A consumer education brand sells robot kits to schools and families and has them made under contract. It needs a modular wheeled-legged robot kit, delivered in its driving form: four driven wheels on legs that move, so that pupils of 10 to 14 can program driving, ride height and lean in one machine. Between lessons the pupils take the modules apart and build other forms from them, so the work must suit children's hands.

The robot runs indoors on classroom floors, desks and thin carpet. It sees through a camera and is operated from a touch screen. It will be knocked, and lifted or leaned on at one wheel. It sells in the middle of its market: cost matters, but a kit must last several school years. Processes and suppliers are open.

| Need | Target or limit |
|---|---|
| Made per year | 20,000 |
| Length × width × height, driving stance | at most 280 × 240 × 145 mm |
| Mass | at most 1.5 kg |
| Accessories carried | 0.2 kg |
| Floor clearance, body fully raised | at least 55 mm |
| Speed on a level hard floor | at least 1 m/s |
| Battery supply | 11.1 V nominal |
| Running time | 2 h at 13 W average |
| The brand's existing charger | 19 V, 3.5 × 1.35 mm barrel plug |
| Upward load on any one wheel | 20 N without damage |
| Rebuilding | wheels and legs come off by hand; the rest with a screwdriver |
| Touch screen | at least 2 inch diagonal |
| Expansion | one free drive connection |
| Housing round the battery | flame class UL 94 V-0 |

---

**From the brief to loads**

1. **Load cases.** At the limits the robot weighs 1.5 + 0.2 = 1.7 kg, or 4.2 N per wheel. All of it on one wheel is 17 N, so the 20 N case governs the structure.

**Height, lean and steering from one layout**

2. **Four swinging arms, steered by skidding.** Steered wheels would need extra pivots and motors, and would give neither height nor lean. An arm at each corner gives both, and skidding needs no more joints.

3. **Arm length 70 mm, between two stops.** The tyre radius is 34 mm, and the lowest point, a thumb screw's head, lies 39.9 mm under the hips. Without stops that head would come down on the floor with the arms near level, and arms 85° down would leave 14 mm between the tyres. A finger needs 25 mm (ISO 13854). So a lug on the belly stands between two pegs on each arm, and stops it at 28° and 65° down. At 28°, 27 mm stay free under the screw. At 65°, clearance is 34 + L sin 65° − 39.9. The 55 mm target needs L = 67.2 mm; 70 mm gives 57.5 mm. The hips stand 70 mm apart, which leaves 61 mm between the tyres in that stance. At hip peak a peg presses on its lug with 1.31 N m / 20.5 mm = 64 N, about 21 MPa at the lug's root; knocks against the stops are still to be tested. As the lugs are on the belly, the servos keep their full swing in other forms. Driving with the arms 35.5° down, the wheelbase is 184 mm.

4. **The wheel drive sits inside the rim.** A drum between arm and wheel would add about 25 mm per side, for some 266 mm against the 240 mm limit. Inside the rim, the width is 216 mm. The tyre's middle plane also falls between the drive's two bearings.

**One motor, two ratios**

5. **Hip and wheel cannot share a ratio.** Both use a 17 × 17 mm coreless motor: 12,000 rpm, 9 mN m at stall, 3 mN m rated. I take 91% efficiency per gear stage.

| | Hip | Wheel |
|---|---|---|
| Ratio | 5 × 3.92 × 3.5 × 3.1 = 212 | 2.94 × 3.5 × 3.1 = 32 |
| Rated / peak torque | 0.44 / 1.31 N m | 0.07 / 0.22 N m |
| Needed | 4.2 N × 0.07 m = 0.29 N m | 4.2 N × 0.034 m = 0.14 N m at full grip |
| No-load speed | 56 rpm | 376 rpm, 1.3 m/s |

   The wheel's ratio at the hip would give 0.07 N m, which cannot hold the body. The hip's ratio at the wheel would give 0.2 m/s. So only the first stages differ. Second and third gear, output shaft, bearings, board and two case parts are common, at 160,000 a year each.

6. **Gears.** At hip peak the last mesh carries 1.31 N m / 7.75 mm = 169 N. Over 5 mm of module 0.5 teeth, with a form factor of 0.3, that is about 225 MPa: hardened steel. The first mesh carries 9 mN m / 1.5 mm = 6 N, about 33 MPa on 2 mm of face, so that wheel is acetal.

7. **Bearings.** With 20 N on a tyre, the hip's front bearing sees 20 × 28.8 / 12.05 = 48 N. At peak torque the last mesh presses with 169 N / cos 20° = 180 N and adds up to 180 × 7.5 / 12.05 = 112 N. An 8 × 12 × 3.5 mm ball bearing carries over 200 N static.

**Joints that a child can open**

8. **Bayonets instead of screws.** Screwed wheels and arms would need a tool at every change. Each output carries a coupling with three drive sectors and three lugs. Dogs take the torque, and a separate hand-turned ring only pulls the joint together: a lever through 45° at the hip, a dial through 50° at the wheel. At hip peak each dog carries 30 N on 3.7 mm², about 8 MPa. One lug spans 44° instead of 56°, so an arm fits in one position and keeps its zero. Sprung balls hold each lock shut and open. Their 7.5 N asks for about 0.33 N m at the lever and 0.16 N m at the dial, before friction; pupils have still to try it.

**Holding four legs in a light body**

9. **Clamped stalks.** Flange-mounted servos would need several small screws each. Instead each servo has a rounded stalk, and four M3 screws squeeze all four stalks between deck and seat plate. Three are thumb screws. A hook on the deck holds each leg until then.

10. **Cross beams.** A tyre load acts 62 mm from the inner saddle, and the outer saddle is 11.5 mm from it. So 20 N becomes 108 N there. Two beams beside each pair of stalks carry this across the deck, which is PA6-GF30. I estimate around 50 MPa, still to be tested.

**A controller that leaves with its battery**

11. **A closed box, not boards fixed in the body.** Other forms need the same brain, so battery, boards and 2.4 inch screen sit in one 61 × 102 mm case of PC-ABS V0, which drops into a keyed well. Eight drives and the spare need nine keyed three-pole sockets. The camera uses USB-A, so its plug cannot meet the motor supply.

12. **Energy and heat.** 11.1 V × 2.6 Ah = 28.9 Wh, or 2.2 h at 13 W. The processor's 2.5 W warms the blower's free flow of 0.3 l/s by about 7 K; the lower flow inside the case is still to be measured.

**Leads across a moving hip**

13. **Clip close to the axis.** A wheel's lead held far from the hip would be pulled tight as the arm swings. A clip under the stalk puts its mouth 16 mm from the axis. From there to the drive's strain relief is 44 to 47 mm over the whole swing, and a free loop of about 80 mm covers it.

**Making**

- Deck, seat plate, drive cases and couplings: PA6-GF30, injection moulded. Faces on which cavity and core close are leaned.
- Cowl, belly, arms, levers and dials: PC-ABS. Rims and camera: ABS. Lid and light guides: PC. Hinge block and catch: acetal. All injection moulded.
- Second and third gears and output shafts: 42CrMo4, metal injection moulded and hardened. The third gear's pinion runs right up to its larger wheel, which leaves a hob no run-out. Journals are ground and the third gear's bore is reamed.
- Pinions: brass, turned and hobbed.
- Tyres: natural rubber, cured in a mould with a segmented tread ring.
- Shield: stamped nickel silver. Heat sink: sawn aluminium extrusion. Battery film: die cut. Boards: FR4, reflowed.
- Bought: motors, bearings, bushes, pins, plungers, battery, display, camera module, blower, speaker, leads and screws.

**Assembly and service**

1. Build each drive from its back case: motor, inner gears, board, middle case, third gear, shaft, front case, then the coupling.
2. Close the arm round its lever on the servo, add the wheel drive and lock it with the tip socket's screw. Fit tyre, rim and dial.
3. Screw panels and shells to the deck; hinge block and catch join the two shells.
4. Click the legs onto their hooks, pass the plugs up, press the wheel leads into their clips, hold the arms about 35° down so that each lug comes between its pegs, and clamp the belly from below.
5. Fit the camera, drop in the closed controller and plug in the leads.

For service the controller lifts out under the lid, and with the belly off the legs unclip from their hooks.

**Check against the brief**

| Target | Verdict |
|---|---|
| 20,000 a year, mid-market | processes suit the volume; unit cost still to be worked out |
| Size | met: 252 × 216 × 129 mm |
| Mass | 1.3 kg estimated; to be weighed |
| 0.2 kg of accessories | hip torque suffices on four wheels: with all of it at the nose, 4.7 N × 0.07 m = 0.33 N m of the 0.44 rated; the camera's mount is to be tested |
| Raised clearance | met: 57.5 mm with the arms on their stops; a software halt 2° sooner would give 34 + 70 sin 63° − 39.9 = 56.5 mm, less the dogs' play and the tyres' squash, to be measured |
| 1 m/s | 1.3 m/s without load; to be tested |
| 11.1 V; 2 h at 13 W | voltage met; 2.2 h from a new, full pack run flat, to be tested. Reserve and ageing may take only 2.9 Wh, and school years will take more: a larger pack, or its replacement in service, has to be agreed with the brand |
| Charger | met: 3.5 × 1.35 mm inlet for up to 24 V, 1 A; the charger's polarity is to be asked of the brand |
| 20 N on a wheel | to be tested; the hip may yield, at up to 1.24 N m, until its stop holds |
| Rebuilding by hand | wheels met, the rest met with cross-recess screws, legs missed: an arm unlocks by hand, but its wheel lead stays clipped until the belly is off. Before release each wheel lead needs a keyed connector between clip and drive that parts by hand; it adds four plug pairs per kit, and the free loop must be checked again with it |
| Screen; free connection | met: 2.4 inch; one |
| Several school years; knocks | not shown: locks, gears and leads need endurance runs, the whole robot drop tests |
| V-0 housing | not shown: both shells are of a V-0 grade, but it must be rated at 1 mm, the floor under the pack; the small PC light guides still need proof |

**Trade-offs and open hazards**

- The hips' stops cost the lowest and highest ride heights and arms raised above level: clearance runs from 27 to 57.5 mm.
- Turning on the spot can exceed the wheel's rated torque, and standing on two wheels the hip's. Nothing yet keeps these loads short: the motion controller has to time them, to limits from a heating test of the motors.
- Fully raised, the wheelbase is only 129 mm: slow driving only. Hard braking could tip the robot off a desk, so the motion controller has to cap speed and acceleration by arm angle, whatever a pupil programs; before release tipping tests have to set the caps.
- The hips have no brake. They can sag when power is off, as far as the stops at 28°; in use, software has to halt them short of both stops, by 4° at most at 28° and 2° at 65°.
- Forms built without the belly have no hip stops, so there an arm can still catch a finger. Before release their building guides have to keep 25 mm free wherever an arm closes on another part.

The model does not yet have the wheel leads' keyed connectors, nor the software for these halts, caps and times.

design.py (build123d, millimetres) builds the pieces and their assembly, and ends with product, the parts list, where each made piece names the folder of its shop programs. Its other words: bodies: what moves as one, the first standing still; joins: how the copies of a body hold; joints: a tree, each at 0 in the pose drawn; stops: copies that meet at the end of a range; couples: gears, screws, belts and cables; followers: pushed along until they touch; rolls: how it runs on the floor; cables: drawn only; order: each copy with the way it comes from, and how far; show: about six seconds of the product at work; along: threaded on before the wire is fixed; limbs: a latch, tab or flap that bends as part of its piece; yearly: how many are made in a year; spec: the ratings, loads, sizes and flows of such a product; drives: what moves each axis; tools: tool points with their payload. Part 1 of 3:

FILE: design.py
import functools
import math

from build123d import *


CUT = Mode.SUBTRACT
DRAFT = 1
WALL = 1.6
CORNER_R, ROOT_R = 0.75, 0.5  # inside corners of the mouldings: between walls; at ribs, and where a neighbour is near
SHUT_OFF, HOOK_LEAN = 4, 3  # degrees: faces along which cavity and core close on each other; snap hooks, with the blades that form their barbs
PILOT_R, CLEAR_R, HEAD_R, BOSS_R = 0.8, 1.1, 2.05, 2.2  # for 2 mm thread-forming screws
SMALL_INSERT, LARGE_INSERT = (2, 4), (3, 5)  # brass, for the screws that a rebuild undoes: thread, length

# Axes. The nose points to -y; body pieces have their origin midway between the four hips.
HIP_X, HIP_Y = 44, 35  # back face of the servo drum; half the distance between the hips
ARM_L, ARM_DROP = 70, 35.5  # hip to wheel; degrees below level
HIP_STOPS = (28, 65)  # degrees below level, between which the arms swing
HIP_LUG, HIP_LUG_R = (128, 16), (19.5, 22.5)  # on the belly, about each hip: middle, in degrees from level outward and down, and arc
HIP_PEG_ARC, HIP_PEG_R = 10, (19.4, 21.6)  # on the arm, one peg for each stop
HIP_PEGS = [HIP_LUG[0] + s * (HIP_LUG[1] + HIP_PEG_ARC) / 2 - stop for s, stop in zip((1, -1), HIP_STOPS)]  # degrees from the arm
TYRE_R, TYRE_W = 34, 29.4
HIP_Z = TYRE_R + ARM_L * math.sin(math.radians(ARM_DROP))
LEGS = {"front right": (-1, -1), "front left": (1, -1), "rear right": (-1, 1), "rear left": (1, 1)}  # side, end

# Drive module
DRUM_R, DRUM_BORE_R, DRUM_LIP_R = 19, 17, 18
BACK_WALL = 2.8
BOARD_Z, BOARD_T, BOARD_R = 8.3, 1, 16.6
MIDDLE_Z, PLATE_Z, FRONT_Z = BOARD_Z + BOARD_T, 14.8, 16.6
ROOF_Z, SHOULDER_Z, NOSE_Z, LIP_Z = 25.4, 26.8, 28.6, 29.7
CASE_SCREW_R, CASE_SCREW_ANGLES, CASE_SCREW_Z = 15.8, (55, 125, 235, 305), 1.7
INNER_BEARING, OUTER_BEARING = (6, 10, 3), (8, 12, 3.5)  # MR106 and MR128: bore, outside, width
INNER_BEARING_Z = FRONT_Z - INNER_BEARING[2]
MOTOR_R, MOTOR_L, MOTOR_SHAFT_D, MOTOR_SCREW_Y, MOTOR_SCREW_Z = 8.5, 17, 1.5, 5, 1.4  # 1717 frame: two M1.6 on a circle of 10
STALK_W, STALK_H, STALK_R, STALK_L = 26.4, 21, 6, 19.2
TAIL_R, TAIL_L, DRIVE_MOTOR_Z = 14, 15.7, 2.3  # the wheel drive's boss, and how far its motor stands forward
LEAD_D, LEAD_X, WIRE_Y, RELIEF_R, DRIVE_CAP_T = 2.4, -10.1, 3.6, 1.75, 1.3
LEAD_BEND, LEAD_BEND_Z, GROMMET_W, GROMMET_Z = 8, -5, 3.8, -6.5  # where the hip servo's lead leaves its stalk
FLUTES, FLUTE_PITCH, FLUTE_DEEP = 5, 7, 0.35  # in each quarter of the ribbed band; degrees
MAGNET_Z = 11.8
SPLINES, SPLINE_R, SPLINE_ARC, SPLINE_TOP = 10, (3, 3.9), 15, 31.7  # places round the shaft; root and tip; degrees

# Gear train: module, pinion teeth, wheel teeth. Pinions are shifted out and wheels in
STAGE_1, STAGE_2, STAGE_3, STAGE_4, DRIVE_STAGE = (0.3, 10, 50), (0.3, 12, 47), (0.35, 10, 35), (0.5, 10, 31), (0.3, 16, 47)
SHIFT, BACKLASH, TOPPING = 0.4, 0.07, 0.1  # in modules; the pinions are topped, or their teeth would end in an edge
LEVEL_1, LEVEL_2, LEVEL_3, LEVEL_4 = (3.2, 5.2), (5.5, 7.8), (16.9, 19.8), (20.1, 25.1)
PINION_Z, PINION_L, PINION_BORE, PINION_LEAD = 3.1, 2.2, 1.48, 0.15  # z from the motor's face; pressed on
FIRST_PINION_L, FIRST_PINION_BORE = 4.8, 1.54  # runs on its pin
PIN_D, PIN_2_ANGLE = 1.5, 27
BUSH_BORE, THIRD_BORE = PIN_D + 0.03, PIN_D + 0.06  # the third gear is hardened after reaming, and runs on a hardened needle
BUSH, BUSH_Z = (3, 2), {"servo": 1.1, "drive": 3.4, "front": ROOF_Z}  # oiled bronze, at both ends of the second gear: outside, length
SPINDLE_Z, SHANK_R, NECK_R = (1.3, 27.3), 1.25, 2.3  # the second gear is one piece with its spindle
PRESS, CRUSH = 0.02, 0.08  # on the diameter: the bushes' oversize, and their seats' undersize; the grip of the ribs on the bearings
JOURNALS = (INNER_BEARING[0] - 0.02, OUTER_BEARING[0] + 0.005)  # the back one slides into its bearing, the front one is pressed (k5)
PINS = {"first": (1.4, 10), "third": (13.5, 13.8)}  # z of the foot, length
JOINT_ARCS = ((0, 84), (90, 44), (180, 84), (270, 44))  # lips between the case screws: middle, arc

# Coupling: three drive sectors below, three bayonet lugs above
BARREL_R, COUPLING_TOP, CAP_R, CAP_Z = 13.3, 34.7, 9.6, 31.9
GUTTER_R, GUTTER_DEEP = 8, 0.5  # a gutter under the cap's rim takes the vestige of its gate, and the web is stepped with it
SECTOR_R, SECTOR_Z, LUG_R, LUG_Z, LUG_ARC = 18.3, (27.1, 29), 16, (32.5, 34.2), 56
LUGS = {0: 44, 120: LUG_ARC, 240: LUG_ARC}  # middle and arc; the narrow one keys the arm to the hip's zero
LOCK_PLAY, DOG_PLAY, STOP_ARC = 0.15, 0.9, 20  # along the axis; degrees; degrees of the lugs that end a lock's turn

# Arm, x from the hip to the wheel, z as on the hip servo
HUB_R, TIP_R, SIDE_R = 22, 17.5, 400
ARM_IN, ARM_SEAM, ARM_OUT, HUB_FACE = 2.4, 13.5, 24, 36
WINDOW_Z, WINDOW_R = (5.6, 21.5), 55.7
POCKET_R, POCKET_START = TAIL_R + 0.15, 24  # where it holds the wheel drive's tail; from the hip
RAMP = (9, 21)
ARM_SCREW, ARM_SCREW_Z, ARM_PEG = (56, 16.5), 10.5, (63, 16.4)  # the screws go in from the inner face
OVAL, OVAL_BORE, OVAL_END = (22, 14), (16.4, 8.8), 90
SOCKET_SEAT, SOCKET_Z, SOCKET_FLOOR = 13, ARM_SEAM - ARM_OUT, 2  # x and z on the wheel drive; under the screw's head
LEVER_R, LEVER_BORE_R, LEVER_Z, LEVER_SWING = 50, 19.5, 5.7, 45
LEVER_TOP, HANDLE_TOP = LUG_Z[0] - LOCK_PLAY, 21.3
LEVER_DETENT, LEVER_STOP_R, LEVER_STOPS = (43.5, -LEVER_SWING / 2), (17.6, 19.8), (60, 180, 300)  # radius and angle: the ball catches on the inner half's rails, near their stiff roots
BALL_RAMP_R, BALL_RAMP_OFF = 3, 6  # a shallow cone leads the ball onto each rail; degrees from its seat
GRIP_BARS, GRIP_ARROW, GRIP_W, MARK_DEEP = (32, 33.5, 35), (36.3, 40), 3.8, 0.3  # x on the side of the lever that is pushed to open it
PADLOCK_R, TICK = 18.3, (0.5, 5.5)  # the marks on the hub, and the lever's tick that points to them
BAND_W, BAND_END, BAND_Z = 4.4, 29.6, 13.2
PLUNGER_D, PLUNGER_L, BALL_D, BALL_OUT = 3, 7, 2, 0.65

# Wheel, z as on the wheel drive
RIM_R, RIM_W, RIM_Z, RIM_RIBS, RIM_BORE_R = 28.5, 33.7, 2, 10, 19.5
RIM_FACE, TYRE_Z, LAND_R, LAND_W = RIM_Z + RIM_W, 19.9, 29.6, 20
TYRE_STRETCH = 0.9  # its beads are moulded so much under the rim's radius
WEB_Z = (SECTOR_Z[1], 31)
TREAD_PITCHES, TREAD_W, TREAD_DROP = 21, 25, 2
TREAD_ROWS = ((4.4, 5.2, 3.8), (9.5, 4.4, 3.2))  # from the middle, base and height of the triangles
DIAL_R, DIAL_SKIRT_R, DIAL_SWING, DIAL_DETENT_R, DIAL_Z, BAR_TOP = 23, 17.9, 50, 20.9, RIM_FACE + 0.1, 40.2
DIAL_EYE_R, BAR_W = 14.6, 6.6
DIAL_STOP_R, DIAL_STOPS = (19.9, 21.9), (5, 125, 245)
DIAL_LUGS, DIAL_WINDOWS = (90, 210, 330), ((11, 6, (0, 15)), (10, 10.2, (-13, -7.5)), (10, 10.2, (13, -7.5)))  # width, height, middle
DIAL_SET = 40  # from the rim's x axis to the grip bar, when locked; the bars stand along the arms
FINGERS, FINGER_ARC, FINGER_R, FINGER_Z, BARB_R = (17, 137, 257), 10, (18.2, 19.3), (28.4, 33.9), 17.5  # they keep the opened dial in the rim

# Cowl and lid, as rows: z, half width, half length in the middle and at the flank, corner radius
COWL = ((10, 41.8, 59.5, 51.6, 2), (22.5, 43.8, 64.4, 55, 2), (35, 45.8, 67.6, 56.6, 2), (39.5, 46, 68, 56.2, 2), (42.8, 43.6, 67.9, 55.8, 2), (47, 38.9, 67.2, 55.4, 2))
COWL_WALL, COWL_TOP = 1.8, COWL[-1][0]
FLANK_LEAN, DISH_DEEP = 9, 3.6
FLANK_WINDOW = (43, 45.5, 22.6, 39)  # half lengths at its foot and head, z of both
NOSE = ((-13, 41.8, 57, 49.6, 2), (0, 41.8, 57.6, 50, 2), *COWL[:5])
NOSE_W, NOSE_TOP, NOSE_R, NOSE_T, NOSE_DISH, NOSE_BLEND = 29, 39.4, 11, 2.2, 3.6, 12
NOSE_WINDOW, NOSE_LIGHT = (41, 10.6, 17.4), (24.5, 5, 32.2)  # width, height, z
NOSE_LUG_T, SERVICE_WINDOW = 5.2, (13.6, 7.2)
NOSE_SCREW, SHELL_SCREW, SHELL_LUG_Z = (14, 48.8), (33, 48.4), (12.6, 14.2)
LID = ((COWL_TOP, 38.5, 67.2, 55.4, 8), (48.2, 38.4, 67.1, 54.6, 9), (50, 37.8, 66.8, 52, 11), (52.6, 35.8, 64.4, 47.5, 13), (54.4, 32.6, 58.5, 43.5, 14))
NOTCH_W, NOTCH_Y, NOTCH_Z = 13, 60.5, 41
HINGE_Y, HINGE_Z, KNUCKLE_R, HINGE_LUG_W, LID_SWING = -65.8, 43.5, 2.2, 3.8, 100
EYE_R, EYE_BORE, HINGE_ROOF = 2.3, PIN_D + 0.1, 2.5  # the hinge's closed eye; from the pin to the lid's web over it
FITTING_SCREW, LID_PLAY = (8, 55.4), 0.3
TONGUE_Y, TONGUE_W, CATCH_Z, LEAF_T, LEAF_L = 65.8, 11, 43, 1.25, 10

# Chassis
FLOOR_Z, SHELF_Z = (11.7, 13.2), (20.6, 22.2)
WELL_X, WELL_Y, SHELF_X = 26, 44.4, 38
SHELF_OVAL, NOSE_OVAL_Y = (32.4, 37), 50
SEAT_Z, WING_X, WING_Y = (-13.3, -11.7), 39.5, 54
WING_Z, KEEL_Z, CHIN_Z, CHIN_Y, CHIN_BOW = -21, -23.5, -33.2, (36, 58.4), 6.6
WING_SCREW, WING_OVAL = (34.5, 17), (33, 39)
SEAT_SPRUE = (0, 10)  # under the seat plate
CLAMPS = ((-20, 0, KEEL_Z), (20, 0, KEEL_Z), (0, -42.5, CHIN_Z), (0, 42.5, CHIN_Z + 2.6))  # three thumb screws; the fourth screw is sunk in the rear chin
POST_Z = SEAT_Z[1] + 0.25  # the deck's posts end short, so that the screws squeeze the stalks
SADDLE_X, SADDLE_T = (HIP_X - STALK_L + 0.1, 36.6), 1.5
CROSS_Y, CROSS_Z, WELL_END_X = (20.7, 45), 3.2, 17  # two beams beside each pair of stalks tie the outer saddles across the deck
LEAD_SLOT = (8.6, 38)  # a plug passes with its lead folded flat
CLIP_X, CLIP_Y, CLIP_Z = 41.5, (40.7, 47.7), (-14.2, -9.5)  # a clip under each stalk holds the wheel's lead close to the hip's axis
CLIP_GAP, CLIP_JAW, CLIP_RISE, CLIP_PLAY = LEAD_D - 0.3, 1.1, 30, 0.25  # between its jaws; their thickness; degrees at which the lead leaves it; to the belly's rim
CLIP_BEND_Y, CLIP_LEAD_Z = HIP_Y + STALK_W / 2 - STALK_R, -(STALK_H + LEAD_D) / 2  # where the lead begins to rise round the stalk's corner
SERVICE_LOOP = (64, 2, -14)  # on the arm: the crown of the lead's free loop between the clip and the wheel drive
HOOK_X, HOOK_W, HOOK_T, HOOK_BARB, HOOK_Z = HIP_X - STALK_L - WALL - 0.1, 6, 1.3, 0.7, 1.6  # it holds a leg in the deck until the belly is on
KEY_W, KEY_Z = 1.6, 17  # the controller fits its well in one way only

# Camera, z forward from its back face
CAMERA_Y, CAMERA_Z, CAMERA_W, CAMERA_R, CAMERA_L, BEZEL_L = -61, -12.8, 33.4, 7, 19.6, 24
CAMERA_BOSS_R, CAMERA_BOSS_L, CAMERA_SCREW_Z, CAMERA_PORT_Z = 16, 5.3, 8, 12.6
TENON, TENON_Y = (16, 5, 14.6), -3.1  # reaches into the chin: width, height, length
CAMERA_BOARD_Z, CAMERA_BOARD_SCREWS, PANE_W, PANE_Z = (9.8, 11), ((-11, 8), (11, -8)), 26.5, (22, 22.8)

CASE_X, CASE_Y, CASE_R, CASE_WALL = 30.5, 51, 11, 1.5
TUB_X, TUB_Y, STEP_Z, SPLIT_Z, CASE_SHOULDER_Z, CASE_TOP = WELL_X - 0.3, WELL_Y - 0.3, 26.4, 36.6, 49.5, 52.5
GLASS, GLASS_Y, GLASS_T = (53, 66.5, 10), 10.8, 0.9
SCREEN, DISPLAY, DISPLAY_Y, DISPLAY_Z = (37.5, 49.8), (42.7, 60.3, 2.8), 7.9, 50.1  # 2.4 inch panel
MICS, MIC, BOOT = ((-24.3, 1.5), (24.3, 1.5), (0, 42)), (3.8, 4.7, 1.25), (1.4, 3.4)  # on the main board; bore and outside of the boots that lead to the glass
SPEAKER_D, SPEAKER_Y, SPEAKER_Z, DUCT = 20, -33.6, 48.5, (14, 1.5)  # the sound duct's width and height
BATTERY, BATTERY_Z, FILM, FILM_T = (47, 84, 16), FLOOR_Z[1] + 1, (48, 85, 3), 0.25  # the pack has 9% of its height to swell under the insulating film
PACK_SOCKET, PACK_SOCKET_Y, PACK_PLUG_L, PACK_SLOT = (12.6, 9.9, 4.4), 20, 6, (12, 5, 37)  # three poles at 3 mm; width, length and y of the slot for its plug
MOTION_Z, MOTION_T, MAIN_Z, MAIN_T = 32, 1.2, 40.4, 1
MOTION_TOP, MAIN_TOP = MOTION_Z + MOTION_T, MAIN_Z + MAIN_T
MOTION_SIZE, MAIN_SIZE = (57.2, 98.2, 9), (55, 85, 8)
CASE_SCREW, MAIN_SCREW = (12, 46.3), (24.3, 27.2)
PORT, PORT_PITCH, PORT_X = (9.9, 5.5, 6), 13.6, 28.1  # keyed socket for a drive, three poles at 2 mm (JST PH): width, height, length
PORT_Z = MOTION_TOP + PORT[1] / 2
PORT_PLACES = [(side, k) for k in (2, 3, 1, 4) for side in (-1, 1)] + [(1, 0)]  # four hips, four wheels, one spare
PLUG, PLUG_TONGUE, PLUG_GAP, PLUG_LEAD = (9.6, 5.4, 7), 4.6, 0.2, 4.4  # its plug; from the tongue's root to the lead
USB_C, USB_C_PLUG, USB_C_TONGUE, USB_C_GAP = (8.9, 3.2, 7.3), (12, 6.2, 6.4), 6.65, 0.45  # USB-C receptacle and plug: 6.2 of the tongue go in
USB_A, USB_A_TONGUE, USB_A_IN, USB_A_PLUG = (13.1, 5.7, 10), (12, 4.5, 11.75), 8.65, (15, 7.2, 15)  # USB-A receptacle, mid-mount, and plug
USB_A_Y, USB_A_Z, SLEEVE_L = -35.2, 35, 5
MOUTH_X, SERVICE_Y, SERVICE_Z = 29.8, 50.3, MOTION_TOP + USB_C[1] / 2  # the mouths of the jack and the camera's port; the service port
USB_A_NOTCH_X = USB_A[2] + 0.5 - MOUTH_X
LIGHT_BAR = (40, 2.6, 29.8)  # length, height, z
JACK, SWITCH = (6.4, 5, 11.5), (6.2, 4.4, 3.6)  # width, height, length
JACK_SUNK, JACK_NOTCH_X = 0.9, 17.7  # it hangs in a notch of the board, so that its plug clears the flank's window
VENTS, VENT = (-18, -15.5, -7.5, -5, -2.5, 0, 2.5, 5, 7.5, 15.5, 18), (1.3, 8, 42.7)  # x; width, height, z. Air comes in at the tail and leaves at the nose
FLEX_SLOTS, FLEX_Y = ((0, 36.5, 12), (14, 37.5, 6)), 28  # x, y and length for display and touch glass; their sockets lie under the main board
SPEAKER_SOCKET, FAN_SOCKET = (17, -37), (-19.5, -35.5)
LINK, LINK_Y = (13, 3.4), -36  # 2 x 10 header, 1.27 pitch
SHIELD, SHIELD_T, SHIELD_Y, SOC, SOC_Y = (30, 38, 2.2), 0.3, 8.5, (15, 1.4), 2
SHIELD_WINDOW, SHIELD_PILOTS, SHIELD_PILOT_D = (24, 29.2, 1.5), ((0, -16.5), (0, 16.5)), 1.5
SHIELD_CORNER, SHIELD_GAP_Y, SHIELD_GAP = 1.2, 9, 5  # gaps in its walls
SINK_W, SINK_H, SINK_T, SINK_FOOT, SINK_SCREW_X = 33.6, 5.5, 1.1, (4.2, 1.8), 18.9  # width and height of a foot
FINS, FIN_T = 11, 1
FAN, FAN_Y = (30, 30, 3), -27


def polar(r, angle):
    return r * math.cos(math.radians(angle)), r * math.sin(math.radians(angle))


def four(x, y):
    return [(sx * x, sy * y) for sy in (-1, 1) for sx in (-1, 1)]


def centres(stage):
    return stage[0] * (stage[1] + stage[2]) / 2


def tip_radius(stage, wheel):
    return stage[0] * (stage[1 + wheel] / 2 + 1 + (-SHIFT if wheel else SHIFT - TOPPING))


def spread(a, b, between):
    """The angle between two pins that stand a and b from the axis."""
    return math.degrees(math.acos((a * a + b * b - between * between) / (2 * a * b)))


PIN_1 = polar(centres(STAGE_1), PIN_2_ANGLE + spread(centres(STAGE_1), centres(DRIVE_STAGE), centres(STAGE_2)))
PIN_2 = polar(centres(DRIVE_STAGE), PIN_2_ANGLE)
PIN_3 = polar(centres(STAGE_4), PIN_2_ANGLE - spread(centres(STAGE_4), centres(DRIVE_STAGE), centres(STAGE_3)))
CASE_SCREWS = [polar(CASE_SCREW_R, a) for a in CASE_SCREW_ANGLES]
MOTOR_SCREWS = [(0, -MOTOR_SCREW_Y), (0, MOTOR_SCREW_Y)]
SINK_SCREWS = [(-SINK_SCREW_X, SOC_Y), (SINK_SCREW_X, SOC_Y)]
DRIVE_BOARD_HOLES = ((PIN_1, 2.1), (PIN_2, 3.1))


# ---------------------------------------------------------------- sketches and features that pieces share

def outline(*corners):
    """A polygon; a third number rounds that corner."""
    if sum(a[0] * b[1] - b[0] * a[1] for a, b in zip(corners, corners[1:] + corners[:1])) < 0:
        corners = corners[::-1]
    with BuildSketch() as s:
        Polygon(*[c[:2] for c in corners], align=None)
        for x, y, radius in (c for c in corners if len(c) == 3):
            fillet(s.vertices().sort_by_distance((x, y, 0))[0], radius)
    return s.sketch


def both_sides(*corners):
    """An outline that is symmetric about its y axis, from the corners of its right half."""
    return outline(*corners, *[(-c[0], *c[1:]) for c in corners[::-1]])


def rect(w, h, r=0, at=(0, 0)):
    with BuildSketch() as s, Locations(at):
        RectangleRounded(w, h, r) if r else Rectangle(w, h)
    return s.sketch


def oval(w, h, at=(0, 0)):
    with BuildSketch() as s, Locations(at):
        SlotOverall(max(w, h), min(w, h), rotation=90 * (h > w))
    return s.sketch


def disc(r, at=(0, 0)):
    with BuildSketch() as s, Locations(at):
        Circle(r)
    return s.sketch


def sector(r0, r1, middle, arc):
    a, b = middle - arc / 2, middle + arc / 2
    with BuildSketch() as s:
        with BuildLine():
            Line(polar(r0, a), polar(r1, a))
            ThreePointArc(polar(r1, a), polar(r1, middle), polar(r1, b))
            Line(polar(r1, b), polar(r0, b))
            ThreePointArc(polar(r0, b), polar(r0, middle), polar(r0, a))
        make_face()
    return s.sketch


def prism(sketch, z0, z1, draft=0, on=Plane.XY):
    """The sketch, drawn at z0 above the plane, carried to z1; it narrows on the way by the draft."""
    face = Pos(0, 0, z0) * sketch.face()
    face = on * (face if face.normal_at().Z * (z1 - z0) > 0 else -face)
    way = face.normal_at() * abs(z1 - z0)
    return Solid.extrude_taper(face, way, draft) if draft else Solid.extrude(face, way)


def pad(sketch, z0, z1, draft=0, on=Plane.XY, mode=Mode.ADD):
    add(prism(sketch, z0, z1, draft, on), mode=mode)


def pocket(sketch, z0, z1, draft=0, on=Plane.XY):
    pad(sketch, z0, z1, draft, on, CUT)


def posts(places, r, z0, z1, draft=0, on=Plane.XY, mode=Mode.ADD):
    """Round bosses of radius r at z0 that narrow toward z1."""
    r1, h = r - abs(z1 - z0) * math.tan(math.radians(draft)), abs(z1 - z0)
    planes = [Plane((x, y, z0), x_dir=(1, 0, 0), z_dir=(0, 0, z1 - z0)) for x, y in places]
    add([on.location * (Solid.make_cone(r, r1, h, p) if draft else Solid.make_cylinder(r, h, p)) for p in planes], mode=mode)


def holes(places, r, z0, z1, draft=0, on=Plane.XY):
    posts(places, r, z0, z1, draft, on, CUT)


def turn(*corners, mode=Mode.ADD):
    """A profile of (radius, z) corners, revolved about Z."""
    revolve(Plane.XZ * outline(*corners), Axis.Z, mode=mode)


def lean(height, draft=DRAFT):
    return height * math.tan(math.radians(draft))


def edges_at(part, z):
    return [e for e in part.edges() if abs(e.bounding_box().min.Z - z) < 1e-3 and e.bounding_box().size.Z < 1e-3]


def inside_corners(part, longer=0):
    """The edges above that length at which two faces meet in a sharp inside corner."""
    solid, faces, corners = part.solid(), {}, ShapeList()
    for face in solid.faces():
        for edge in face.edges():
            faces.setdefault(edge, []).append(face)
    for edge, met in faces.items():
        if len(met) == 2 and edge.length > longer:
            a, b = (face.normal_at(edge @ 0.5) for face in met)
            if a.get_angle(b) > 45 and solid.is_inside(edge @ 0.5 + (a - b) * 0.02):
                corners.append(edge)
    return corners


def hollow_out(sketch, z0, z1, draft, radius):
    """A pocket whose floor, at z1, is rounded into its walls."""
    with BuildPart() as room:
        pad(sketch, z0, z1, draft)
        fillet(edges_at(room, z1), radius)
    add(room.part, mode=CUT)


AXIS = [(0, 0)]
FRONT = Plane.XZ  # x across, y up, offsets toward the nose
SIDE = Plane.YZ  # x along the body, y up, offsets toward the left


# ---------------------------------------------------------------- hip servo and wheel drive

def teeth(stage, wheel):
    """Involute outline of a stage's pinion (0) or wheel (1), with a tooth on its x axis."""
    m, z, shift, pressure = stage[0], stage[1 + wheel], -SHIFT if wheel else SHIFT, math.radians(20)
    base, root, tip = m * z / 2 * math.cos(pressure), m * (z / 2 - 1.25 + shift), tip_radius(stage, wheel)
    involute = lambda a: math.tan(a) - a
    half = lambda r: math.degrees((math.pi / 2 + 2 * shift * math.tan(pressure) - BACKLASH) / z + involute(pressure) - involute(math.acos(min(base / r, 1))))
    foot = base if base - root > 0.3 * m else root
    with BuildSketch() as s:
        with BuildLine():
            for k in range(z):
                a = 360 * k / z
                for side in (-1, 1):
                    ThreePointArc(*[polar(r, a + side * half(r)) for r in (foot, (foot + tip) / 2, tip)])
                    if foot > root:
                        Line(polar(root, a + side * half(root)), polar(foot, a + side * half(root)))
                Line(polar(tip, a - half(tip)), polar(tip, a + half(tip)))
                Line(polar(root, a + half(root)), polar(root, a + 360 / z - half(root)))
        make_face()
    return s.sketch


def pinion(stage, length=PINION_L, bore=PINION_BORE):
    with BuildPart() as gear:
        pad(teeth(stage, 0), 0, length)
        holes(AXIS, bore / 2, 0, length)
        holes(AXIS, bore / 2 + PINION_LEAD, 0, 2 * PINION_LEAD, 45)
    return gear.part


def make_servo_pinion():
    return pinion(STAGE_1)


def make_drive_pinion():
    return pinion(DRIVE_STAGE)


def make_first_pinion():
    return pinion(STAGE_2, FIRST_PINION_L, FIRST_PINION_BORE)


def make_first_gear():
    """Pressed on the foot of the brass pinion, whose teeth key it."""
    with BuildPart() as gear:
        pad(teeth(STAGE_1, 1), *LEVEL_1)
        pocket(teeth(STAGE_2, 0).scale(0.99), *LEVEL_1)
    return gear.part


def make_second_gear(stock=0.0):
    """Wheel and pinion on one solid spindle, whose neck passes the board and the middle case. Stock is left on the journals for grinding."""
    journal, (foot, top), shoulder = PIN_D / 2 + stock, SPINDLE_Z, ROOF_Z - 0.1
    with BuildPart() as gear:
        turn((0, foot), (journal - 0.15, foot), (journal, foot + 0.15), (journal, LEVEL_2[0]), (NECK_R + 0.1, LEVEL_2[0]), (NECK_R + 0.1, LEVEL_2[1]), (NECK_R, LEVEL_3[0] - 0.1), (SHANK_R, LEVEL_3[0] - 0.1),
             (SHANK_R, LEVEL_3[1]), (SHANK_R - 0.05, shoulder), (journal, shoulder), (journal, top - 0.15), (journal - 0.15, top), (0, top))
        pad(teeth(STAGE_2, 1), *LEVEL_2)
        pad(teeth(STAGE_3, 0), LEVEL_3[0] - 0.1, LEVEL_3[1] - 0.05)
    return gear.part


def make_third_gear(stock=0.0):
    """It runs greased on a hardened needle, so that a full rim stays under the pinion's teeth. Stock is left in the bore for reaming."""
    with BuildPart() as gear:
        pad(teeth(STAGE_3, 1), *LEVEL_3)
        pad(teeth(STAGE_4, 0), LEVEL_3[1], ROOF_Z - 0.1)
        holes(AXIS, THIRD_BORE / 2 - stock, LEVEL_3[0], ROOF_Z)
    return gear.part


def drive_spline(grow=0.0):
    """One tooth is left out, so that the coupling fits the shaft in one way only."""
    with BuildSketch() as s:
        Circle(SPLINE_R[0] + grow)
        for k in range(1, SPLINES):
            add(sector(SPLINE_R[0] - 0.5, SPLINE_R[1] + grow, 360 * k / SPLINES, SPLINE_ARC + 2 * math.degrees(grow / SPLINE_R[0])))
    return s.sketch


def make_output_shaft(stock=0.0):
    """The last gear with its journals; stock is left on these for grinding, and the thread is then still to be cut."""
    inner, outer = (journal / 2 + stock for journal in JOURNALS)
    foot, top = INNER_BEARING_Z - 0.4, ROOF_Z + OUTER_BEARING[2]
    with BuildPart() as shaft:
        turn((0, foot), (inner - 0.3, foot), (inner, foot + 0.3), (inner, FRONT_Z), (3.5, FRONT_Z), (3.55, LEVEL_4[0]), (4.5, LEVEL_4[0]), (4.5, ROOF_Z), (outer, ROOF_Z), (outer, top - 0.3), (SPLINE_R[1] + 0.03, top - 0.05), (0, top - 0.05))
        pad(teeth(STAGE_4, 1), *LEVEL_4)
        turn((3.55, LEVEL_4[0]), (5.8, LEVEL_4[0]), (5.7, LEVEL_4[0] + 2.4), (3.65, LEVEL_4[0] + 2.4), mode=CUT)
        pad(drive_spline(), top - 0.1, SPLINE_TOP)
        holes(AXIS, 2.03, foot, MAGNET_Z + 2)
        holes(AXIS, 1.5, MAGNET_Z + 2, LEVEL_4[0] + 2, 0.6)
        holes(AXIS, 0.75, SPLINE_TOP, SPLINE_TOP - 6, 0.5)  # lead for the drill
        if not stock:
            turn((0, SPLINE_TOP - 8), (0.8, SPLINE_TOP - 7.5), (0.8, SPLINE_TOP), (0, SPLINE_TOP), mode=CUT)
            holes(AXIS, 1, SPLINE_TOP, SPLINE_TOP - 6)  # M2
    return shaft.part


def joint_lips(z0, z1, grow=0.0, mode=Mode.ADD):
    """Lips that centre and clock one case part on the next, or the rebates for them."""
    for middle, arc in JOINT_ARCS:
        pad(sector(DRUM_BORE_R + 0.1 - 8 * grow, DRUM_LIP_R + grow, middle, arc + 8 * grow), z0, z1, mode=mode)


def back_case(motor_z):
    """The drum's back with the motor's seat at motor_z."""
    turn((0, 0), (DRUM_R - 0.15, 0, 0.5), (DRUM_R, MIDDLE_Z), (DRUM_BORE_R + 0.1, MIDDLE_Z), (DRUM_BORE_R, BACK_WALL, ROOT_R), (0, BACK_WALL))
    posts(CASE_SCREWS[1:], BOSS_R - 0.1, BACK_WALL, BOARD_Z, 0.6)
    joint_lips(BOARD_Z - 0.3, MIDDLE_Z, 0.05, CUT)
    if motor_z:
        posts(AXIS, TAIL_R - 0.2, BACK_WALL, BACK_WALL + motor_z)
        holes(AXIS, TAIL_R - WALL - 0.1, 0, motor_z, 0.6)
    holes(CASE_SCREWS, HEAD_R, 0, CASE_SCREW_Z)
    holes(CASE_SCREWS, CLEAR_R + 0.05, BOARD_Z, CASE_SCREW_Z, 0.6)
    holes(AXIS, 3.03, 0, BOARD_Z)
    holes(MOTOR_SCREWS, 0.9, 0, BOARD_Z)
    pocket(oval(3.4, 2 * MOTOR_SCREW_Y + 3.4), motor_z + MOTOR_SCREW_Z, BOARD_Z)
    pocket(oval(LEAD_D + 0.4, 2 * WIRE_Y + LEAD_D, at=(LEAD_X, 0)), 0, BOARD_Z)


def bush_seat(z0, z1):
    """For a bush of the second gear, with a lead-in at z0."""
    r, way = (BUSH[0] - PRESS) / 2, math.copysign(1, z1 - z0)
    holes([PIN_2], r, z0, z1)
    holes([PIN_2], r + 0.2, z0, z0 + way * 0.3, 45)


def make_servo_back():
    with BuildPart() as case:
        with BuildPart() as stalk:
            posts(AXIS, DRUM_R - 1, 0, 1)  # the drum's back, which the stalk is blended into
            pad(stalk_outline(), 0, -STALK_L, 0.6)
            fillet(inside_corners(stalk.part), CORNER_R)
        hollow_out(stalk_outline(-1.5), -STALK_L, 0, 0.6, ROOT_R)
        add(prism(stalk_outline(-1.5), -STALK_L, 0, 0.6) & prism(rect(4, 2 * WIRE_Y + LEAD_D, at=(LEAD_X, 0)), -1, 0), mode=CUT)  # the rounding stops at the lead's slot
        back_case(0)
        holes(CASE_SCREWS, HEAD_R, -CORNER_R, 0)  # the screws' heads pass the stalk's blend
        pocket(rect(6, GROMMET_W, at=(-STALK_W / 2, 0)), -STALK_L, GROMMET_Z, 0.6)  # for the lead's grommet
        posts([PIN_1, PIN_2], 2.2, BACK_WALL, LEVEL_1[0] - 0.1)
        holes([PIN_1], PIN_D / 2 + 0.02, PINS["first"][0] - 0.1, LEVEL_1[0])
        bush_seat(BUSH_Z["servo"] + BUSH[1], BUSH_Z["servo"])
        posts([(PIN_2[0] + 2.5, PIN_2[1] - 1.5)], 1, BACK_WALL, LEVEL_2[0] - 0.1)  # carries the second gear
    return case.part


def make_drive_back():
    with BuildPart() as case:
        back_case(DRIVE_MOTOR_Z)
        turn((TAIL_R - WALL - 0.1, 0), (TAIL_R, 0), (TAIL_R - 0.16, -TAIL_L), (TAIL_R - WALL + 0.06, -TAIL_L))
        holes(CASE_SCREWS, HEAD_R + 0.2, -TAIL_L, 0, 0.6)  # flutes for the driver
        pad(outline((MOTOR_R + 0.1, -2.9), (SOCKET_SEAT, -2.9), (SOCKET_SEAT, 2.9), (MOTOR_R + 0.1, 2.9)), DRIVE_MOTOR_Z, SOCKET_Z - 2.9, 0.6)  # for the insert of the tip socket's screw
        pocket(oval(*OVAL_BORE, at=(0, SOCKET_Z)), TAIL_R + 1, SOCKET_SEAT, on=SIDE)
        holes([(0, SOCKET_Z)], SMALL_INSERT[0] / 2 + 0.5, TAIL_R, MOTOR_R - 0.5, on=SIDE)
        posts([PIN_2], 2.6, BACK_WALL, LEVEL_2[0] - 0.1)
        bush_seat(BUSH_Z["drive"] + BUSH[1], BUSH_Z["drive"])
        holes([PIN_2], PIN_D / 2 + 0.25, BUSH_Z["drive"], DRIVE_MOTOR_Z)
    return case.part


def make_stalk_cap():
    """Its rim stands behind the chassis's saddles and keeps the servo in."""
    with BuildPart() as cap:
        pad(rect(STALK_W - 0.4, STALK_H + 2, STALK_R), 0, -WALL)
        pad(stalk_outline(-1.55), 0, 0.9)
        pocket(stalk_outline(-2.55), 0, 0.9)
        pocket(rect(HOOK_W + 1, 2 * HOOK_Z), -WALL, HOOK_BARB - WALL)  # for the deck's hook
    return cap.part


def make_drive_cap():
    with BuildPart() as cap:
        turn((0, 0), (TAIL_R - 0.16, 0), (TAIL_R - 0.16, -0.9), (TAIL_R - 0.5, -DRIVE_CAP_T), (7.6, -DRIVE_CAP_T), (7.2, -1), (0, -1))
        for middle in (-105, 105):
            pad(sector(TAIL_R - WALL - 1, TAIL_R - WALL, middle, 100), 0, 0.9)
        holes([(LEAD_X, 0)], RELIEF_R, -2, 1)
    return cap.part


def crush_ribs(bearing, z0, z1):
    """Six ribs that grip a bearing in its seat, whatever the moulding's scatter."""
    posts([polar((bearing[1] - CRUSH) / 2 + 0.6, 60 * k) for k in range(6)], 0.6, z0, z1)


def make_middle_case():
    foot, seat = INNER_BEARING_Z - 0.9, (INNER_BEARING[1] + CRUSH) / 2
    with BuildPart() as case:
        turn((4.4, foot), (6.3, foot), (6.3, PLATE_Z), (DRUM_BORE_R, PLATE_Z), (DRUM_BORE_R + 0.1, MIDDLE_Z), (DRUM_R, MIDDLE_Z), (DRUM_R - 0.08, FRONT_Z),
             (seat + 0.3, FRONT_Z), (seat, FRONT_Z - 0.3), (seat, INNER_BEARING_Z), (4.4, INNER_BEARING_Z))
        crush_ribs(INNER_BEARING, INNER_BEARING_Z, FRONT_Z - 0.5)
        flutes = [45 + 90 * quarter + FLUTE_PITCH * (k - (FLUTES - 1) / 2) for quarter in range(4) for k in range(FLUTES)]
        holes([polar(DRUM_R + 0.8 - FLUTE_DEEP, a) for a in flutes], 0.8, FRONT_Z, MIDDLE_Z + 1, 0.6)
        joint_lips(MIDDLE_Z, BOARD_Z - 0.1)
        joint_lips(FRONT_Z, FRONT_Z + 1.1)
        posts(CASE_SCREWS, BOSS_R - 0.1, PLATE_Z, MIDDLE_Z, 0.6)
        holes(CASE_SCREWS, CLEAR_R + 0.06, MIDDLE_Z, FRONT_Z + 0.1, 0.6)
        holes([PIN_2], NECK_R + 0.3, PLATE_Z, FRONT_Z)
        posts([PIN_1], 1.85, PLATE_Z, LEVEL_2[1] + 0.3, 0.6)
        holes([PIN_1], PIN_D / 2 + 0.02, LEVEL_2[1], sum(PINS["first"]) + 0.1)
        posts([PIN_3], 1.8, PINS["third"][0] - 1, PLATE_Z)
        posts([PIN_3], 2.2, FRONT_Z, LEVEL_3[0] - 0.1)
        holes([PIN_3], PIN_D / 2 + 0.02, PINS["third"][0] - 0.1, LEVEL_3[0])
    return case.part

def make_front_case():
    shoulder, seat = ROOF_Z + OUTER_BEARING[2], (OUTER_BEARING[1] + CRUSH) / 2
    with BuildPart() as case:
        turn((DRUM_BORE_R + 0.1, FRONT_Z), (DRUM_R - 0.08, FRONT_Z), (DRUM_R - 0.2, SHOULDER_Z, 0.8), (11.7, SHOULDER_Z), (11.7, NOSE_Z), (7.3, NOSE_Z), (7.3, LIP_Z), (5.4, LIP_Z), (5.4, shoulder),
             (seat, shoulder), (seat, ROOF_Z + 0.3), (seat + 0.3, ROOF_Z), (DRUM_BORE_R, ROOF_Z))
        posts(CASE_SCREWS, BOSS_R, ROOF_Z, FRONT_Z, 0.6)
        fillet([e for e in inside_corners(case.part) if e.center().Z < ROOF_Z + 0.1], ROOT_R)
        crush_ribs(OUTER_BEARING, shoulder, ROOF_Z + 0.5)
        holes(CASE_SCREWS, PILOT_R + 0.04, FRONT_Z, ROOF_Z - 0.5, 0.6)
        joint_lips(FRONT_Z, FRONT_Z + 1.3, 0.05, CUT)
        holes([PIN_3], PIN_D / 2 + 0.02, ROOF_Z, sum(PINS["third"]) + 0.1)
        bush_seat(ROOF_Z, ROOF_Z + BUSH[1])
    return case.part


def lug_room(a, arc):
    """Under one of the coupling's lugs; it widens on its way down between the drive sectors."""
    return prism(sector(12, LUG_R, a, arc), LUG_Z[0], SECTOR_Z[0], -SHUT_OFF)


def make_coupling():
    hub, web = ROOF_Z + OUTER_BEARING[2], LIP_Z + 0.3
    with BuildPart() as coupling:
        turn((0, hub), (4.7, hub), (4.9, web), (GUTTER_R - 0.5, web), (GUTTER_R, web - GUTTER_DEEP), (CAP_R + 0.2, web - GUTTER_DEEP), (CAP_R + 0.7, web), (12, web), (12.05, SECTOR_Z[0]), (BARREL_R, SECTOR_Z[0]),
             (BARREL_R - 0.08, COUPLING_TOP, 0.3), (CAP_R + 0.15, COUPLING_TOP), (CAP_R + 0.1, CAP_Z - GUTTER_DEEP), (GUTTER_R + 0.2, CAP_Z - GUTTER_DEEP), (GUTTER_R - 0.2, CAP_Z), (0, CAP_Z))
        for a, arc in LUGS.items():
            add(lug_room(a, arc) - Pos(0, 0, SECTOR_Z[0]) * Solid.make_cone(BARREL_R - 0.16, BARREL_R - 0.1, LUG_Z[0] - SECTOR_Z[0]), mode=CUT)  # draft under the lug
            pad(sector(12.5, LUG_R, a, arc), *LUG_Z)
            pad(sector(12.5, SECTOR_R, a + 60, LUG_ARC), *SECTOR_Z)
        pocket(drive_spline(0.02), hub, CAP_Z)
        pocket(outline((-10.2, -1), (-10.2, 1), (-11.6, 1), (-12.7, 0), (-11.6, -1)), COUPLING_TOP, COUPLING_TOP - 0.4)  # the pointer for the joint's zero
    return coupling.part


def make_coupling_cap():
    with BuildPart() as cap:
        turn((CLEAR_R, CAP_Z), (CAP_R, CAP_Z), (CAP_R, COUPLING_TOP, 0.3), (7.2, COUPLING_TOP), (6.9, COUPLING_TOP - 0.3), (2.2, COUPLING_TOP - 0.3), (2.2, CAP_Z + 1), (CLEAR_R, CAP_Z + 1))
    return cap.part


def drive_board_outline():
    """Round, with notches for the case screws."""
    with BuildSketch() as s:
        Circle(BOARD_R)
        for a in CASE_SCREW_ANGLES:
            with Locations(polar(CASE_SCREW_R + 1, a)):
                SlotCenterToCenter(2, 2 * CLEAR_R + 0.2, rotation=a, mode=CUT)
        for at, r in DRIVE_BOARD_HOLES:
            with Locations(at):
                Circle(r, mode=CUT)
    return s.sketch


def make_drive_board():
    with BuildPart() as board:
        extrude(drive_board_outline(), BOARD_T, dir=(0, 0, 1))
    return board.part


# ---------------------------------------------------------------- arm

def arm_outline(inset=0.0, reach=0.0):
    """Hub and tip joined by two flat arcs; reach ends it on an arc about the hip, as the lever's handle does."""
    a, b = SIDE_R - HUB_R, SIDE_R - TIP_R
    x = (a * a - b * b + ARM_L ** 2) / (2 * ARM_L)
    y = math.sqrt(a * a - x * x)
    hub = polar(HUB_R - inset, math.degrees(math.atan2(y, -x)))
    tip = Vector(ARM_L, 0) + Vector(polar(TIP_R - inset, math.degrees(math.atan2(y, ARM_L - x))))
    with BuildSketch() as s:
        with BuildLine():
            ThreePointArc(hub, (inset - HUB_R, 0), (hub[0], -hub[1]))
            RadiusArc((hub[0], -hub[1]), (tip.X, -tip.Y), inset - SIDE_R)
            ThreePointArc((tip.X, -tip.Y), (ARM_L + TIP_R - inset, 0), tip)
            RadiusArc(tip, hub, inset - SIDE_R)
        make_face()
        if reach:
            Circle(reach - inset, mode=Mode.INTERSECT)
            fillet([v for v in s.vertices() if v.X > HUB_R and abs(v.Y) > 1], 13 - inset)
    return s.sketch


def arm_pocket(r):
    with BuildSketch() as s:
        with Locations((ARM_L / 2, 0)):
            SlotCenterToCenter(ARM_L, 2 * r)
        Circle(POCKET_START, mode=CUT)
        fillet([v for v in s.vertices() if v.X < HUB_R], 1.5)
    return s.sketch


def arm_tip(face):
    """Half of the oval boss at the tip with its seat for the socket, between the seam and that face."""
    way = math.copysign(1, face - ARM_SEAM)
    half = prism(rect(20, 40, at=(OVAL_END - 10, 0)), ARM_SEAM, face, DRAFT)
    add(prism(oval(*OVAL, at=(0, ARM_SEAM)), ARM_L + 11, OVAL_END + 1, on=SIDE) & half)
    pocket(oval(*OVAL_BORE, at=(0, ARM_SEAM)), ARM_L, OVAL_END + 1, on=SIDE)
    pocket(oval(OVAL_BORE[0] + 1.6, OVAL_BORE[1] + 1.6, at=(0, ARM_SEAM)), OVAL_END - 1.5, OVAL_END + 1, on=SIDE)
    pocket(arm_pocket(POCKET_R + way * 0.1), ARM_SEAM - way, face + way * 13, 0.6)


def lever_window(z):
    """The room between the seam and z in which the lever swings."""
    past = ARM_SEAM + math.copysign(1, ARM_SEAM - z)
    with BuildPart() as window:
        turn((0, z), (WINDOW_R - lean(abs(past - z), SHUT_OFF), z, 2.5), (WINDOW_R, past), (0, past))
    return window.part


def socket_mouth(face):
    """The room for the tip socket between the seam and that face, out to a leaning end just past the arm's tip."""
    return prism(oval(OVAL_BORE[0] + 1.6, OVAL_BORE[1] + 1.6, at=(0, ARM_SEAM)), ARM_L, OVAL_END + 1, on=SIDE) & prism(rect(60, 40, at=(OVAL_END + 0.4 - 30, 0)), ARM_SEAM, face, SHUT_OFF)


def pair(place):
    return [(place[0], -place[1]), place]


def ball_seats(places, face, way):
    """Cones in a face at that height, in which a plunger's ball catches."""
    holes(places, 1.02, face - way * 0.1, face + way * 0.6, 45)


def plunger_hole(at, mouth, way):
    holes([at], PLUNGER_D / 2 + 0.12, mouth, mouth + way * PLUNGER_L, 0.6)


def stop_slots(radii, lugs, swing, face, way):
    """Their ends stop a lock's three lugs, shut and open."""
    for a in lugs:
        pocket(sector(radii[0] - 0.25, radii[1] + 0.25, a + swing / 2, STOP_ARC + swing), face - way, face + way * 1.4)


def make_arm_inner():
    with BuildPart() as arm:
        pad(arm_outline(), ARM_SEAM, ARM_IN, DRAFT)
        fillet(edges_at(arm, ARM_IN), 1)
        arm_tip(ARM_IN)
        add(lever_window(WINDOW_Z[0]), mode=CUT)
        holes(AXIS, DRUM_R + 0.3, WINDOW_Z[0] + 1, ARM_IN - 1, 0.6)
        holes(pair(ARM_SCREW), 1.75, ARM_IN - 0.5, ARM_SCREW_Z, 0.6)
        holes(pair(ARM_SCREW), 1, ARM_SEAM + 1, ARM_SCREW_Z - 1, 0.6)
        holes(pair(ARM_PEG), 0.95, ARM_SEAM + 1, ARM_IN + WALL, 0.6)
        ball_seats([polar(LEVER_DETENT[0], LEVER_DETENT[1] + a) for a in (0, LEVER_SWING)], WINDOW_Z[0], -1)  # shut and open
        holes([polar(LEVER_DETENT[0], LEVER_DETENT[1] + a) for a in (BALL_RAMP_OFF, LEVER_SWING - BALL_RAMP_OFF)], BALL_RAMP_R, LEVER_Z, WINDOW_Z[0] - 1, 60)
        for a in HIP_PEGS:  # they stop on the belly's lug; in pairs, so that the arm fits either side
            for s in (-1, 1):
                pad(sector(*HIP_PEG_R, s * a, HIP_PEG_ARC), ARM_IN + 1, 0.1)
    return arm.part


def arm_underside():
    """All that lies inboard of the outer half's hub, ramps and rails."""
    top = LEVER_TOP + 2 * LOCK_PLAY
    return prism(outline((-40, 0), (40, 0), (40, WINDOW_Z[1]), (RAMP[1] - 2, WINDOW_Z[1], 6), (RAMP[0] - 2, top, 2), (-40, top)), -40, 40, on=FRONT)


def make_arm_outer():
    roof = LEVER_TOP + 2 * LOCK_PLAY
    with BuildPart() as arm:
        pad(arm_outline(), ARM_SEAM, HUB_FACE + 1, DRAFT)
        pocket(outline((-40, HUB_FACE), (RAMP[0], HUB_FACE, 4), (RAMP[1], ARM_OUT, 7), (100, ARM_OUT), (100, 50), (-40, 50)), -40, 40, on=FRONT)
        fillet([e for e in arm.edges() if e.bounding_box().min.Z > ARM_OUT - 0.01 and abs(e.center().Y) + abs(e.center().X - ARM_L / 2) / 3 > 15], 1.4)
        arm_tip(ARM_OUT)
        with BuildPart() as shroud:  # round the lever's ring
            posts([(3.4, 0)], HUB_R - 0.4, WINDOW_Z[1], HUB_FACE, DRAFT)
            fillet(edges_at(shroud, HUB_FACE), 1.4)
        add(arm_underside(), mode=CUT)
        add(lever_window(WINDOW_Z[1]), mode=CUT)
        pad(Pos(ARM_L, 0) * sector(POCKET_R + 0.02, POCKET_R + 2.2, 180, 150), WINDOW_Z[1], ARM_OUT)  # closes the seat round the wheel drive's tail
        holes(AXIS, HUB_R + 0.2, WINDOW_Z[1] - 1, roof, 0.6)
        turn((0, roof - 1), (BARREL_R + 0.3, roof - 1), (BARREL_R + 0.3, LUG_Z[1]), (14.9, LUG_Z[1]), (15.1, HUB_FACE - 0.5), (16.1, HUB_FACE + 0.5), (0, HUB_FACE + 0.5), mode=CUT)
        for a, arc in LUGS.items():  # between these pockets stand the dogs that the coupling drives
            pocket(sector(12, LUG_R + 0.2, a, arc + DOG_PLAY), roof - 1, LUG_Z[1])
        stop_slots(LEVER_STOP_R, LEVER_STOPS, LEVER_SWING, roof, 1)
        holes(pair(ARM_SCREW), 0.7, ARM_SEAM - 0.1, ARM_SEAM + 6.5, 0.6)
        for a in (180, 180 + LEVER_SWING):  # the lever is read by these marks: shut and open
            pocket(Rot(0, 0, a) * rect(1.4, 1.9, 0.3, at=(PADLOCK_R, 0)), HUB_FACE, HUB_FACE - MARK_DEEP)
            pocket(Rot(0, 0, a) * Pos(PADLOCK_R + 0.6, 0.9 * (a > 180)) * sector(0.35, 0.8, 0, 180), HUB_FACE, HUB_FACE - MARK_DEEP)
        posts(pair(ARM_PEG), 0.85, ARM_SEAM, ARM_SEAM - 2.5, 2)
    return arm.part


def band_envelope(inset, play):
    """The raised band that runs round the lever, from just outside the arm's outline to so far inside it."""
    with BuildPart() as band:
        pad(arm_outline(-0.3 - 10 * play), BAND_Z - 3, BAND_Z + 3)
        pocket(arm_outline(inset), BAND_Z - 3, BAND_Z + 3)
        pad(oval(80, BAND_W + 2 * play, at=(BAND_END + play - 40, BAND_Z)), -30, 30, on=FRONT, mode=Mode.INTERSECT)
    return band.part


def make_lock_lever():
    flange, detent = SECTOR_Z[1] + LOCK_PLAY, polar(*LEVER_DETENT)
    with BuildPart() as lever:
        pad(arm_outline(0.25, LEVER_R), LEVER_Z, HANDLE_TOP, 0.7)
        fillet(edges_at(lever, HANDLE_TOP), 0.6)
        posts(AXIS, HUB_R, LEVER_Z, LEVER_TOP, 0.7)
        with BuildSketch(mode=Mode.PRIVATE) as hollow:
            add(arm_outline(2.1, LEVER_R))
            Circle(HUB_R - 0.5, mode=CUT)
            fillet([v for v in hollow.vertices() if v.X < HUB_R], 1.2)
        hollow_out(hollow.sketch, LEVER_Z, HANDLE_TOP - WALL, 0.7, CORNER_R)
        posts([detent], 3, HANDLE_TOP - 1, LEVER_Z, 0.7)
        turn((0, LEVER_Z), (LEVER_BORE_R + 0.4, LEVER_Z), (LEVER_BORE_R, LEVER_Z + 0.4), (LEVER_BORE_R - 0.25, flange, CORNER_R), (LUG_R + 0.3, flange), (LUG_R + 0.35, LEVER_TOP), (0, LEVER_TOP), mode=CUT)
        for a in (15, 135, 255):  # bayonet lugs
            pad(sector(BARREL_R + 0.25, LUG_R + 1, a, LUG_ARC - 6), LEVER_TOP, LEVER_TOP - 2)
        for a in LEVER_STOPS:
            pad(sector(*LEVER_STOP_R, a, STOP_ARC), LEVER_TOP, LEVER_TOP + 1.5)
        plunger_hole(detent, LEVER_Z, 1)
        holes([detent], 1.1, LEVER_Z, HANDLE_TOP - WALL, 0.6)
        add(band_envelope(0.87, 0.05), mode=CUT)
        marks = [rect(0.8, GRIP_W, at=(x, BAND_Z)) for x in GRIP_BARS] + [outline((GRIP_ARROW[0], BAND_Z - GRIP_W / 2), (GRIP_ARROW[1], BAND_Z), (GRIP_ARROW[0], BAND_Z + GRIP_W / 2))]
        add([prism(mark, 10, 30, on=FRONT) - prism(arm_outline(0.35 + MARK_DEEP, LEVER_R), LEVER_Z, HANDLE_TOP) for mark in marks], mode=CUT)
        pocket(rect(2, TICK[0], at=(lean(LEVER_TOP - LEVER_Z, 0.7) + MARK_DEEP - HUB_R - 1, 0)), LEVER_TOP, LEVER_TOP - TICK[1])
    return lever.part


def make_lever_band():
    with BuildPart() as band:
        add(band_envelope(0.85, 0))
    return band.part


def make_tip_socket():
    """Oval socket for accessories, z out of the arm's tip. Its foot is screwed into the wheel drive's oval seat and locks the drive in the arm."""
    w, h, long = OVAL_BORE[0] - 0.25, OVAL_BORE[1] - 0.25, OVAL_END - 0.2 - ARM_L - SOCKET_SEAT
    with BuildPart() as socket:
        pad(oval(w, h), long - 1.3, 0, 0.5)
        chamfer(edges_at(socket, 0), 0.3)
        pad(oval(w + 1.6, h + 1.6), long - 1.3, long)
        for place in four(2.6, h / 2 + 0.7):  # notches in the flange
            pocket(rect(1.4, 1, at=place), long - 1.3, long)
        pocket(oval(w - 2.2, h - 2.2), long, 1.1, DRAFT)
        for y in (-1, 1):  # ribs that grip an accessory's peg
            pad(rect(2, 1.2, at=(0, y * (h / 2 - 1.2))), 1, long - 1.5, DRAFT)
        posts(AXIS, 2.4, 1, SOCKET_FLOOR)
        holes(AXIS, CLEAR_R, 0, SOCKET_FLOOR)
    return socket.part


# ---------------------------------------------------------------- wheel

def finger_room(a):
    """The free room beside and behind one of the rim's fingers."""
    return prism(Rot(0, 0, a) * rect(4.8, 5.6, 0.4, at=(FINGER_R[1] - 1.55, 0)), RIM_FACE + 0.1, FINGER_Z[0], 0.7)


def barb_window(a):
    """Through web and dog, narrowing up to a finger's barb; the finger leans with it."""
    return prism(sector(LUG_R + 0.1, FINGER_R[0] - 0.05, a, FINGER_ARC + 1), LUG_Z[0], SECTOR_Z[0], -HOOK_LEAN)


def make_rim():
    barrel, tube, face, edge = RIM_R - 2.3, RIM_BORE_R + 1.4, RIM_FACE - 2.2, TYRE_Z - TYRE_W / 2 - 0.4
    land = (TYRE_Z - LAND_W / 2, TYRE_Z + LAND_W / 2)
    with BuildPart() as rim:
        turn((RIM_BORE_R + 0.3, RIM_Z), (RIM_BORE_R, RIM_Z + 0.3), (RIM_BORE_R - 0.3, WEB_Z[0], ROOT_R), (LUG_R + 0.3, WEB_Z[0]), (LUG_R + 0.3, WEB_Z[1]),
             (DIAL_SKIRT_R + 0.2, WEB_Z[1]), (DIAL_SKIRT_R + 0.3, RIM_FACE), (DIAL_R + 0.3, RIM_FACE, 4), (RIM_R - 0.05, TYRE_Z + TYRE_W / 2 + 0.2, 0.4),
             (RIM_R + 0.05, land[1]), (LAND_R - 0.15, land[1] - 0.5), (LAND_R, TYRE_Z), (LAND_R - 0.15, land[0] + 0.5), (RIM_R + 0.05, land[0]), (RIM_R - 0.05, edge, 0.4),
             (barrel + 0.4, edge), (barrel, face - 0.4, 1), (tube + 0.4, face, 1), (tube, RIM_Z))
        profile = outline((tube - 0.5, RIM_Z + 0.2), (barrel + 0.9, edge + 0.5), (barrel + 0.9, face + 0.3), (tube - 0.5, face + 0.3))
        rib = prism(profile, -1, 1, on=FRONT) & prism(rect(12, 1.7, at=((barrel + tube) / 2, 0)), face + 0.5, RIM_Z, 0.65)
        add([Rot(0, 0, 360 * k / RIM_RIBS) * rib for k in range(RIM_RIBS)])
        fillet([e for e in inside_corners(rim.part, 20) if e.geom_type != GeomType.CIRCLE], ROOT_R)
        for a in (0, 120, 240):  # dogs between the coupling's sectors
            pad(sector(LUG_R + 0.3, RIM_BORE_R + 0.3, a, 120 - LUG_ARC - DOG_PLAY), WEB_Z[0], SECTOR_Z[0] + 0.1)
        add(prism(disc(2.7, (DIAL_DETENT_R, 0)), face + 0.5, RIM_FACE - PLUNGER_L - 1.3, DRAFT) - prism(disc(RIM_BORE_R + 0.5), 0, RIM_FACE))
        plunger_hole((DIAL_DETENT_R, 0), RIM_FACE, -1)
        stop_slots(DIAL_STOP_R, [a + DIAL_SET for a in DIAL_STOPS], DIAL_SWING, RIM_FACE, -1)
        finger = outline((BARB_R, FINGER_Z[0] - 0.4), (FINGER_R[1] + 0.15, FINGER_Z[0] - 0.4), (FINGER_R[1] - 0.1, FINGER_Z[1]), (FINGER_R[0], FINGER_Z[1]), (BARB_R, LUG_Z[0] + 0.3))
        for a in FINGERS:
            add(finger_room(a), mode=CUT)
            revolve(Rot(0, 0, a - FINGER_ARC / 2) * (Plane.XZ * finger), Axis.Z, FINGER_ARC)
            add(barb_window(a), mode=CUT)
    return rim.part


def tread_radius(off):
    return TYRE_R - TREAD_DROP * (2 * off / TREAD_W) ** 2


def make_tyre():
    """z from its middle plane."""
    edge, side, bead = TREAD_W / 2, TYRE_W / 2, RIM_R - TYRE_STRETCH
    with BuildPart() as tyre:
        with BuildSketch(Plane.XZ):
            with BuildLine():
                for s in (-1, 1):
                    Polyline((TYRE_R - 0.4, 0), (TYRE_R, s * 0.45))
                    crown = ThreePointArc((TYRE_R, s * 0.45), (tread_radius(edge / 2), s * edge / 2), (tread_radius(edge - 0.6), s * (edge - 0.6)))
                    TangentArc(crown @ 1, (RIM_R + 0.6, s * side), tangent=(-1, s * 1.6))
                    Polyline((RIM_R + 0.6, s * side), (bead, s * side), (bead + 0.1, s * (LAND_W / 2 + 0.05)), (LAND_R, s * (LAND_W / 2 - 0.5)), (LAND_R + 1.6, 0))
            make_face()
        revolve(axis=Axis.Z)
        dimples = []
        for off, base, high in TREAD_ROWS:
            for half in (-1, 1):
                for k in range(2 * TREAD_PITCHES):
                    points = (-1) ** k * (1 if off > 7 else -1)
                    slope = math.degrees(math.atan(8 * TREAD_DROP * off / TREAD_W ** 2))
                    seat = Rot(0, 0, 180 * k / TREAD_PITCHES) * Pos(tread_radius(off), 0, half * off) * Rot(0, -half * slope, 0)
                    triangle = outline((-base / 2, -points * high / 2), (base / 2, -points * high / 2), (0, points * high / 2))
                    dimples.append(seat * prism(Rot(0, 0, 90 - 90 * half) * triangle, 0.1, -1.1, 38, on=SIDE))
        add(dimples, mode=CUT)
    return tyre.part
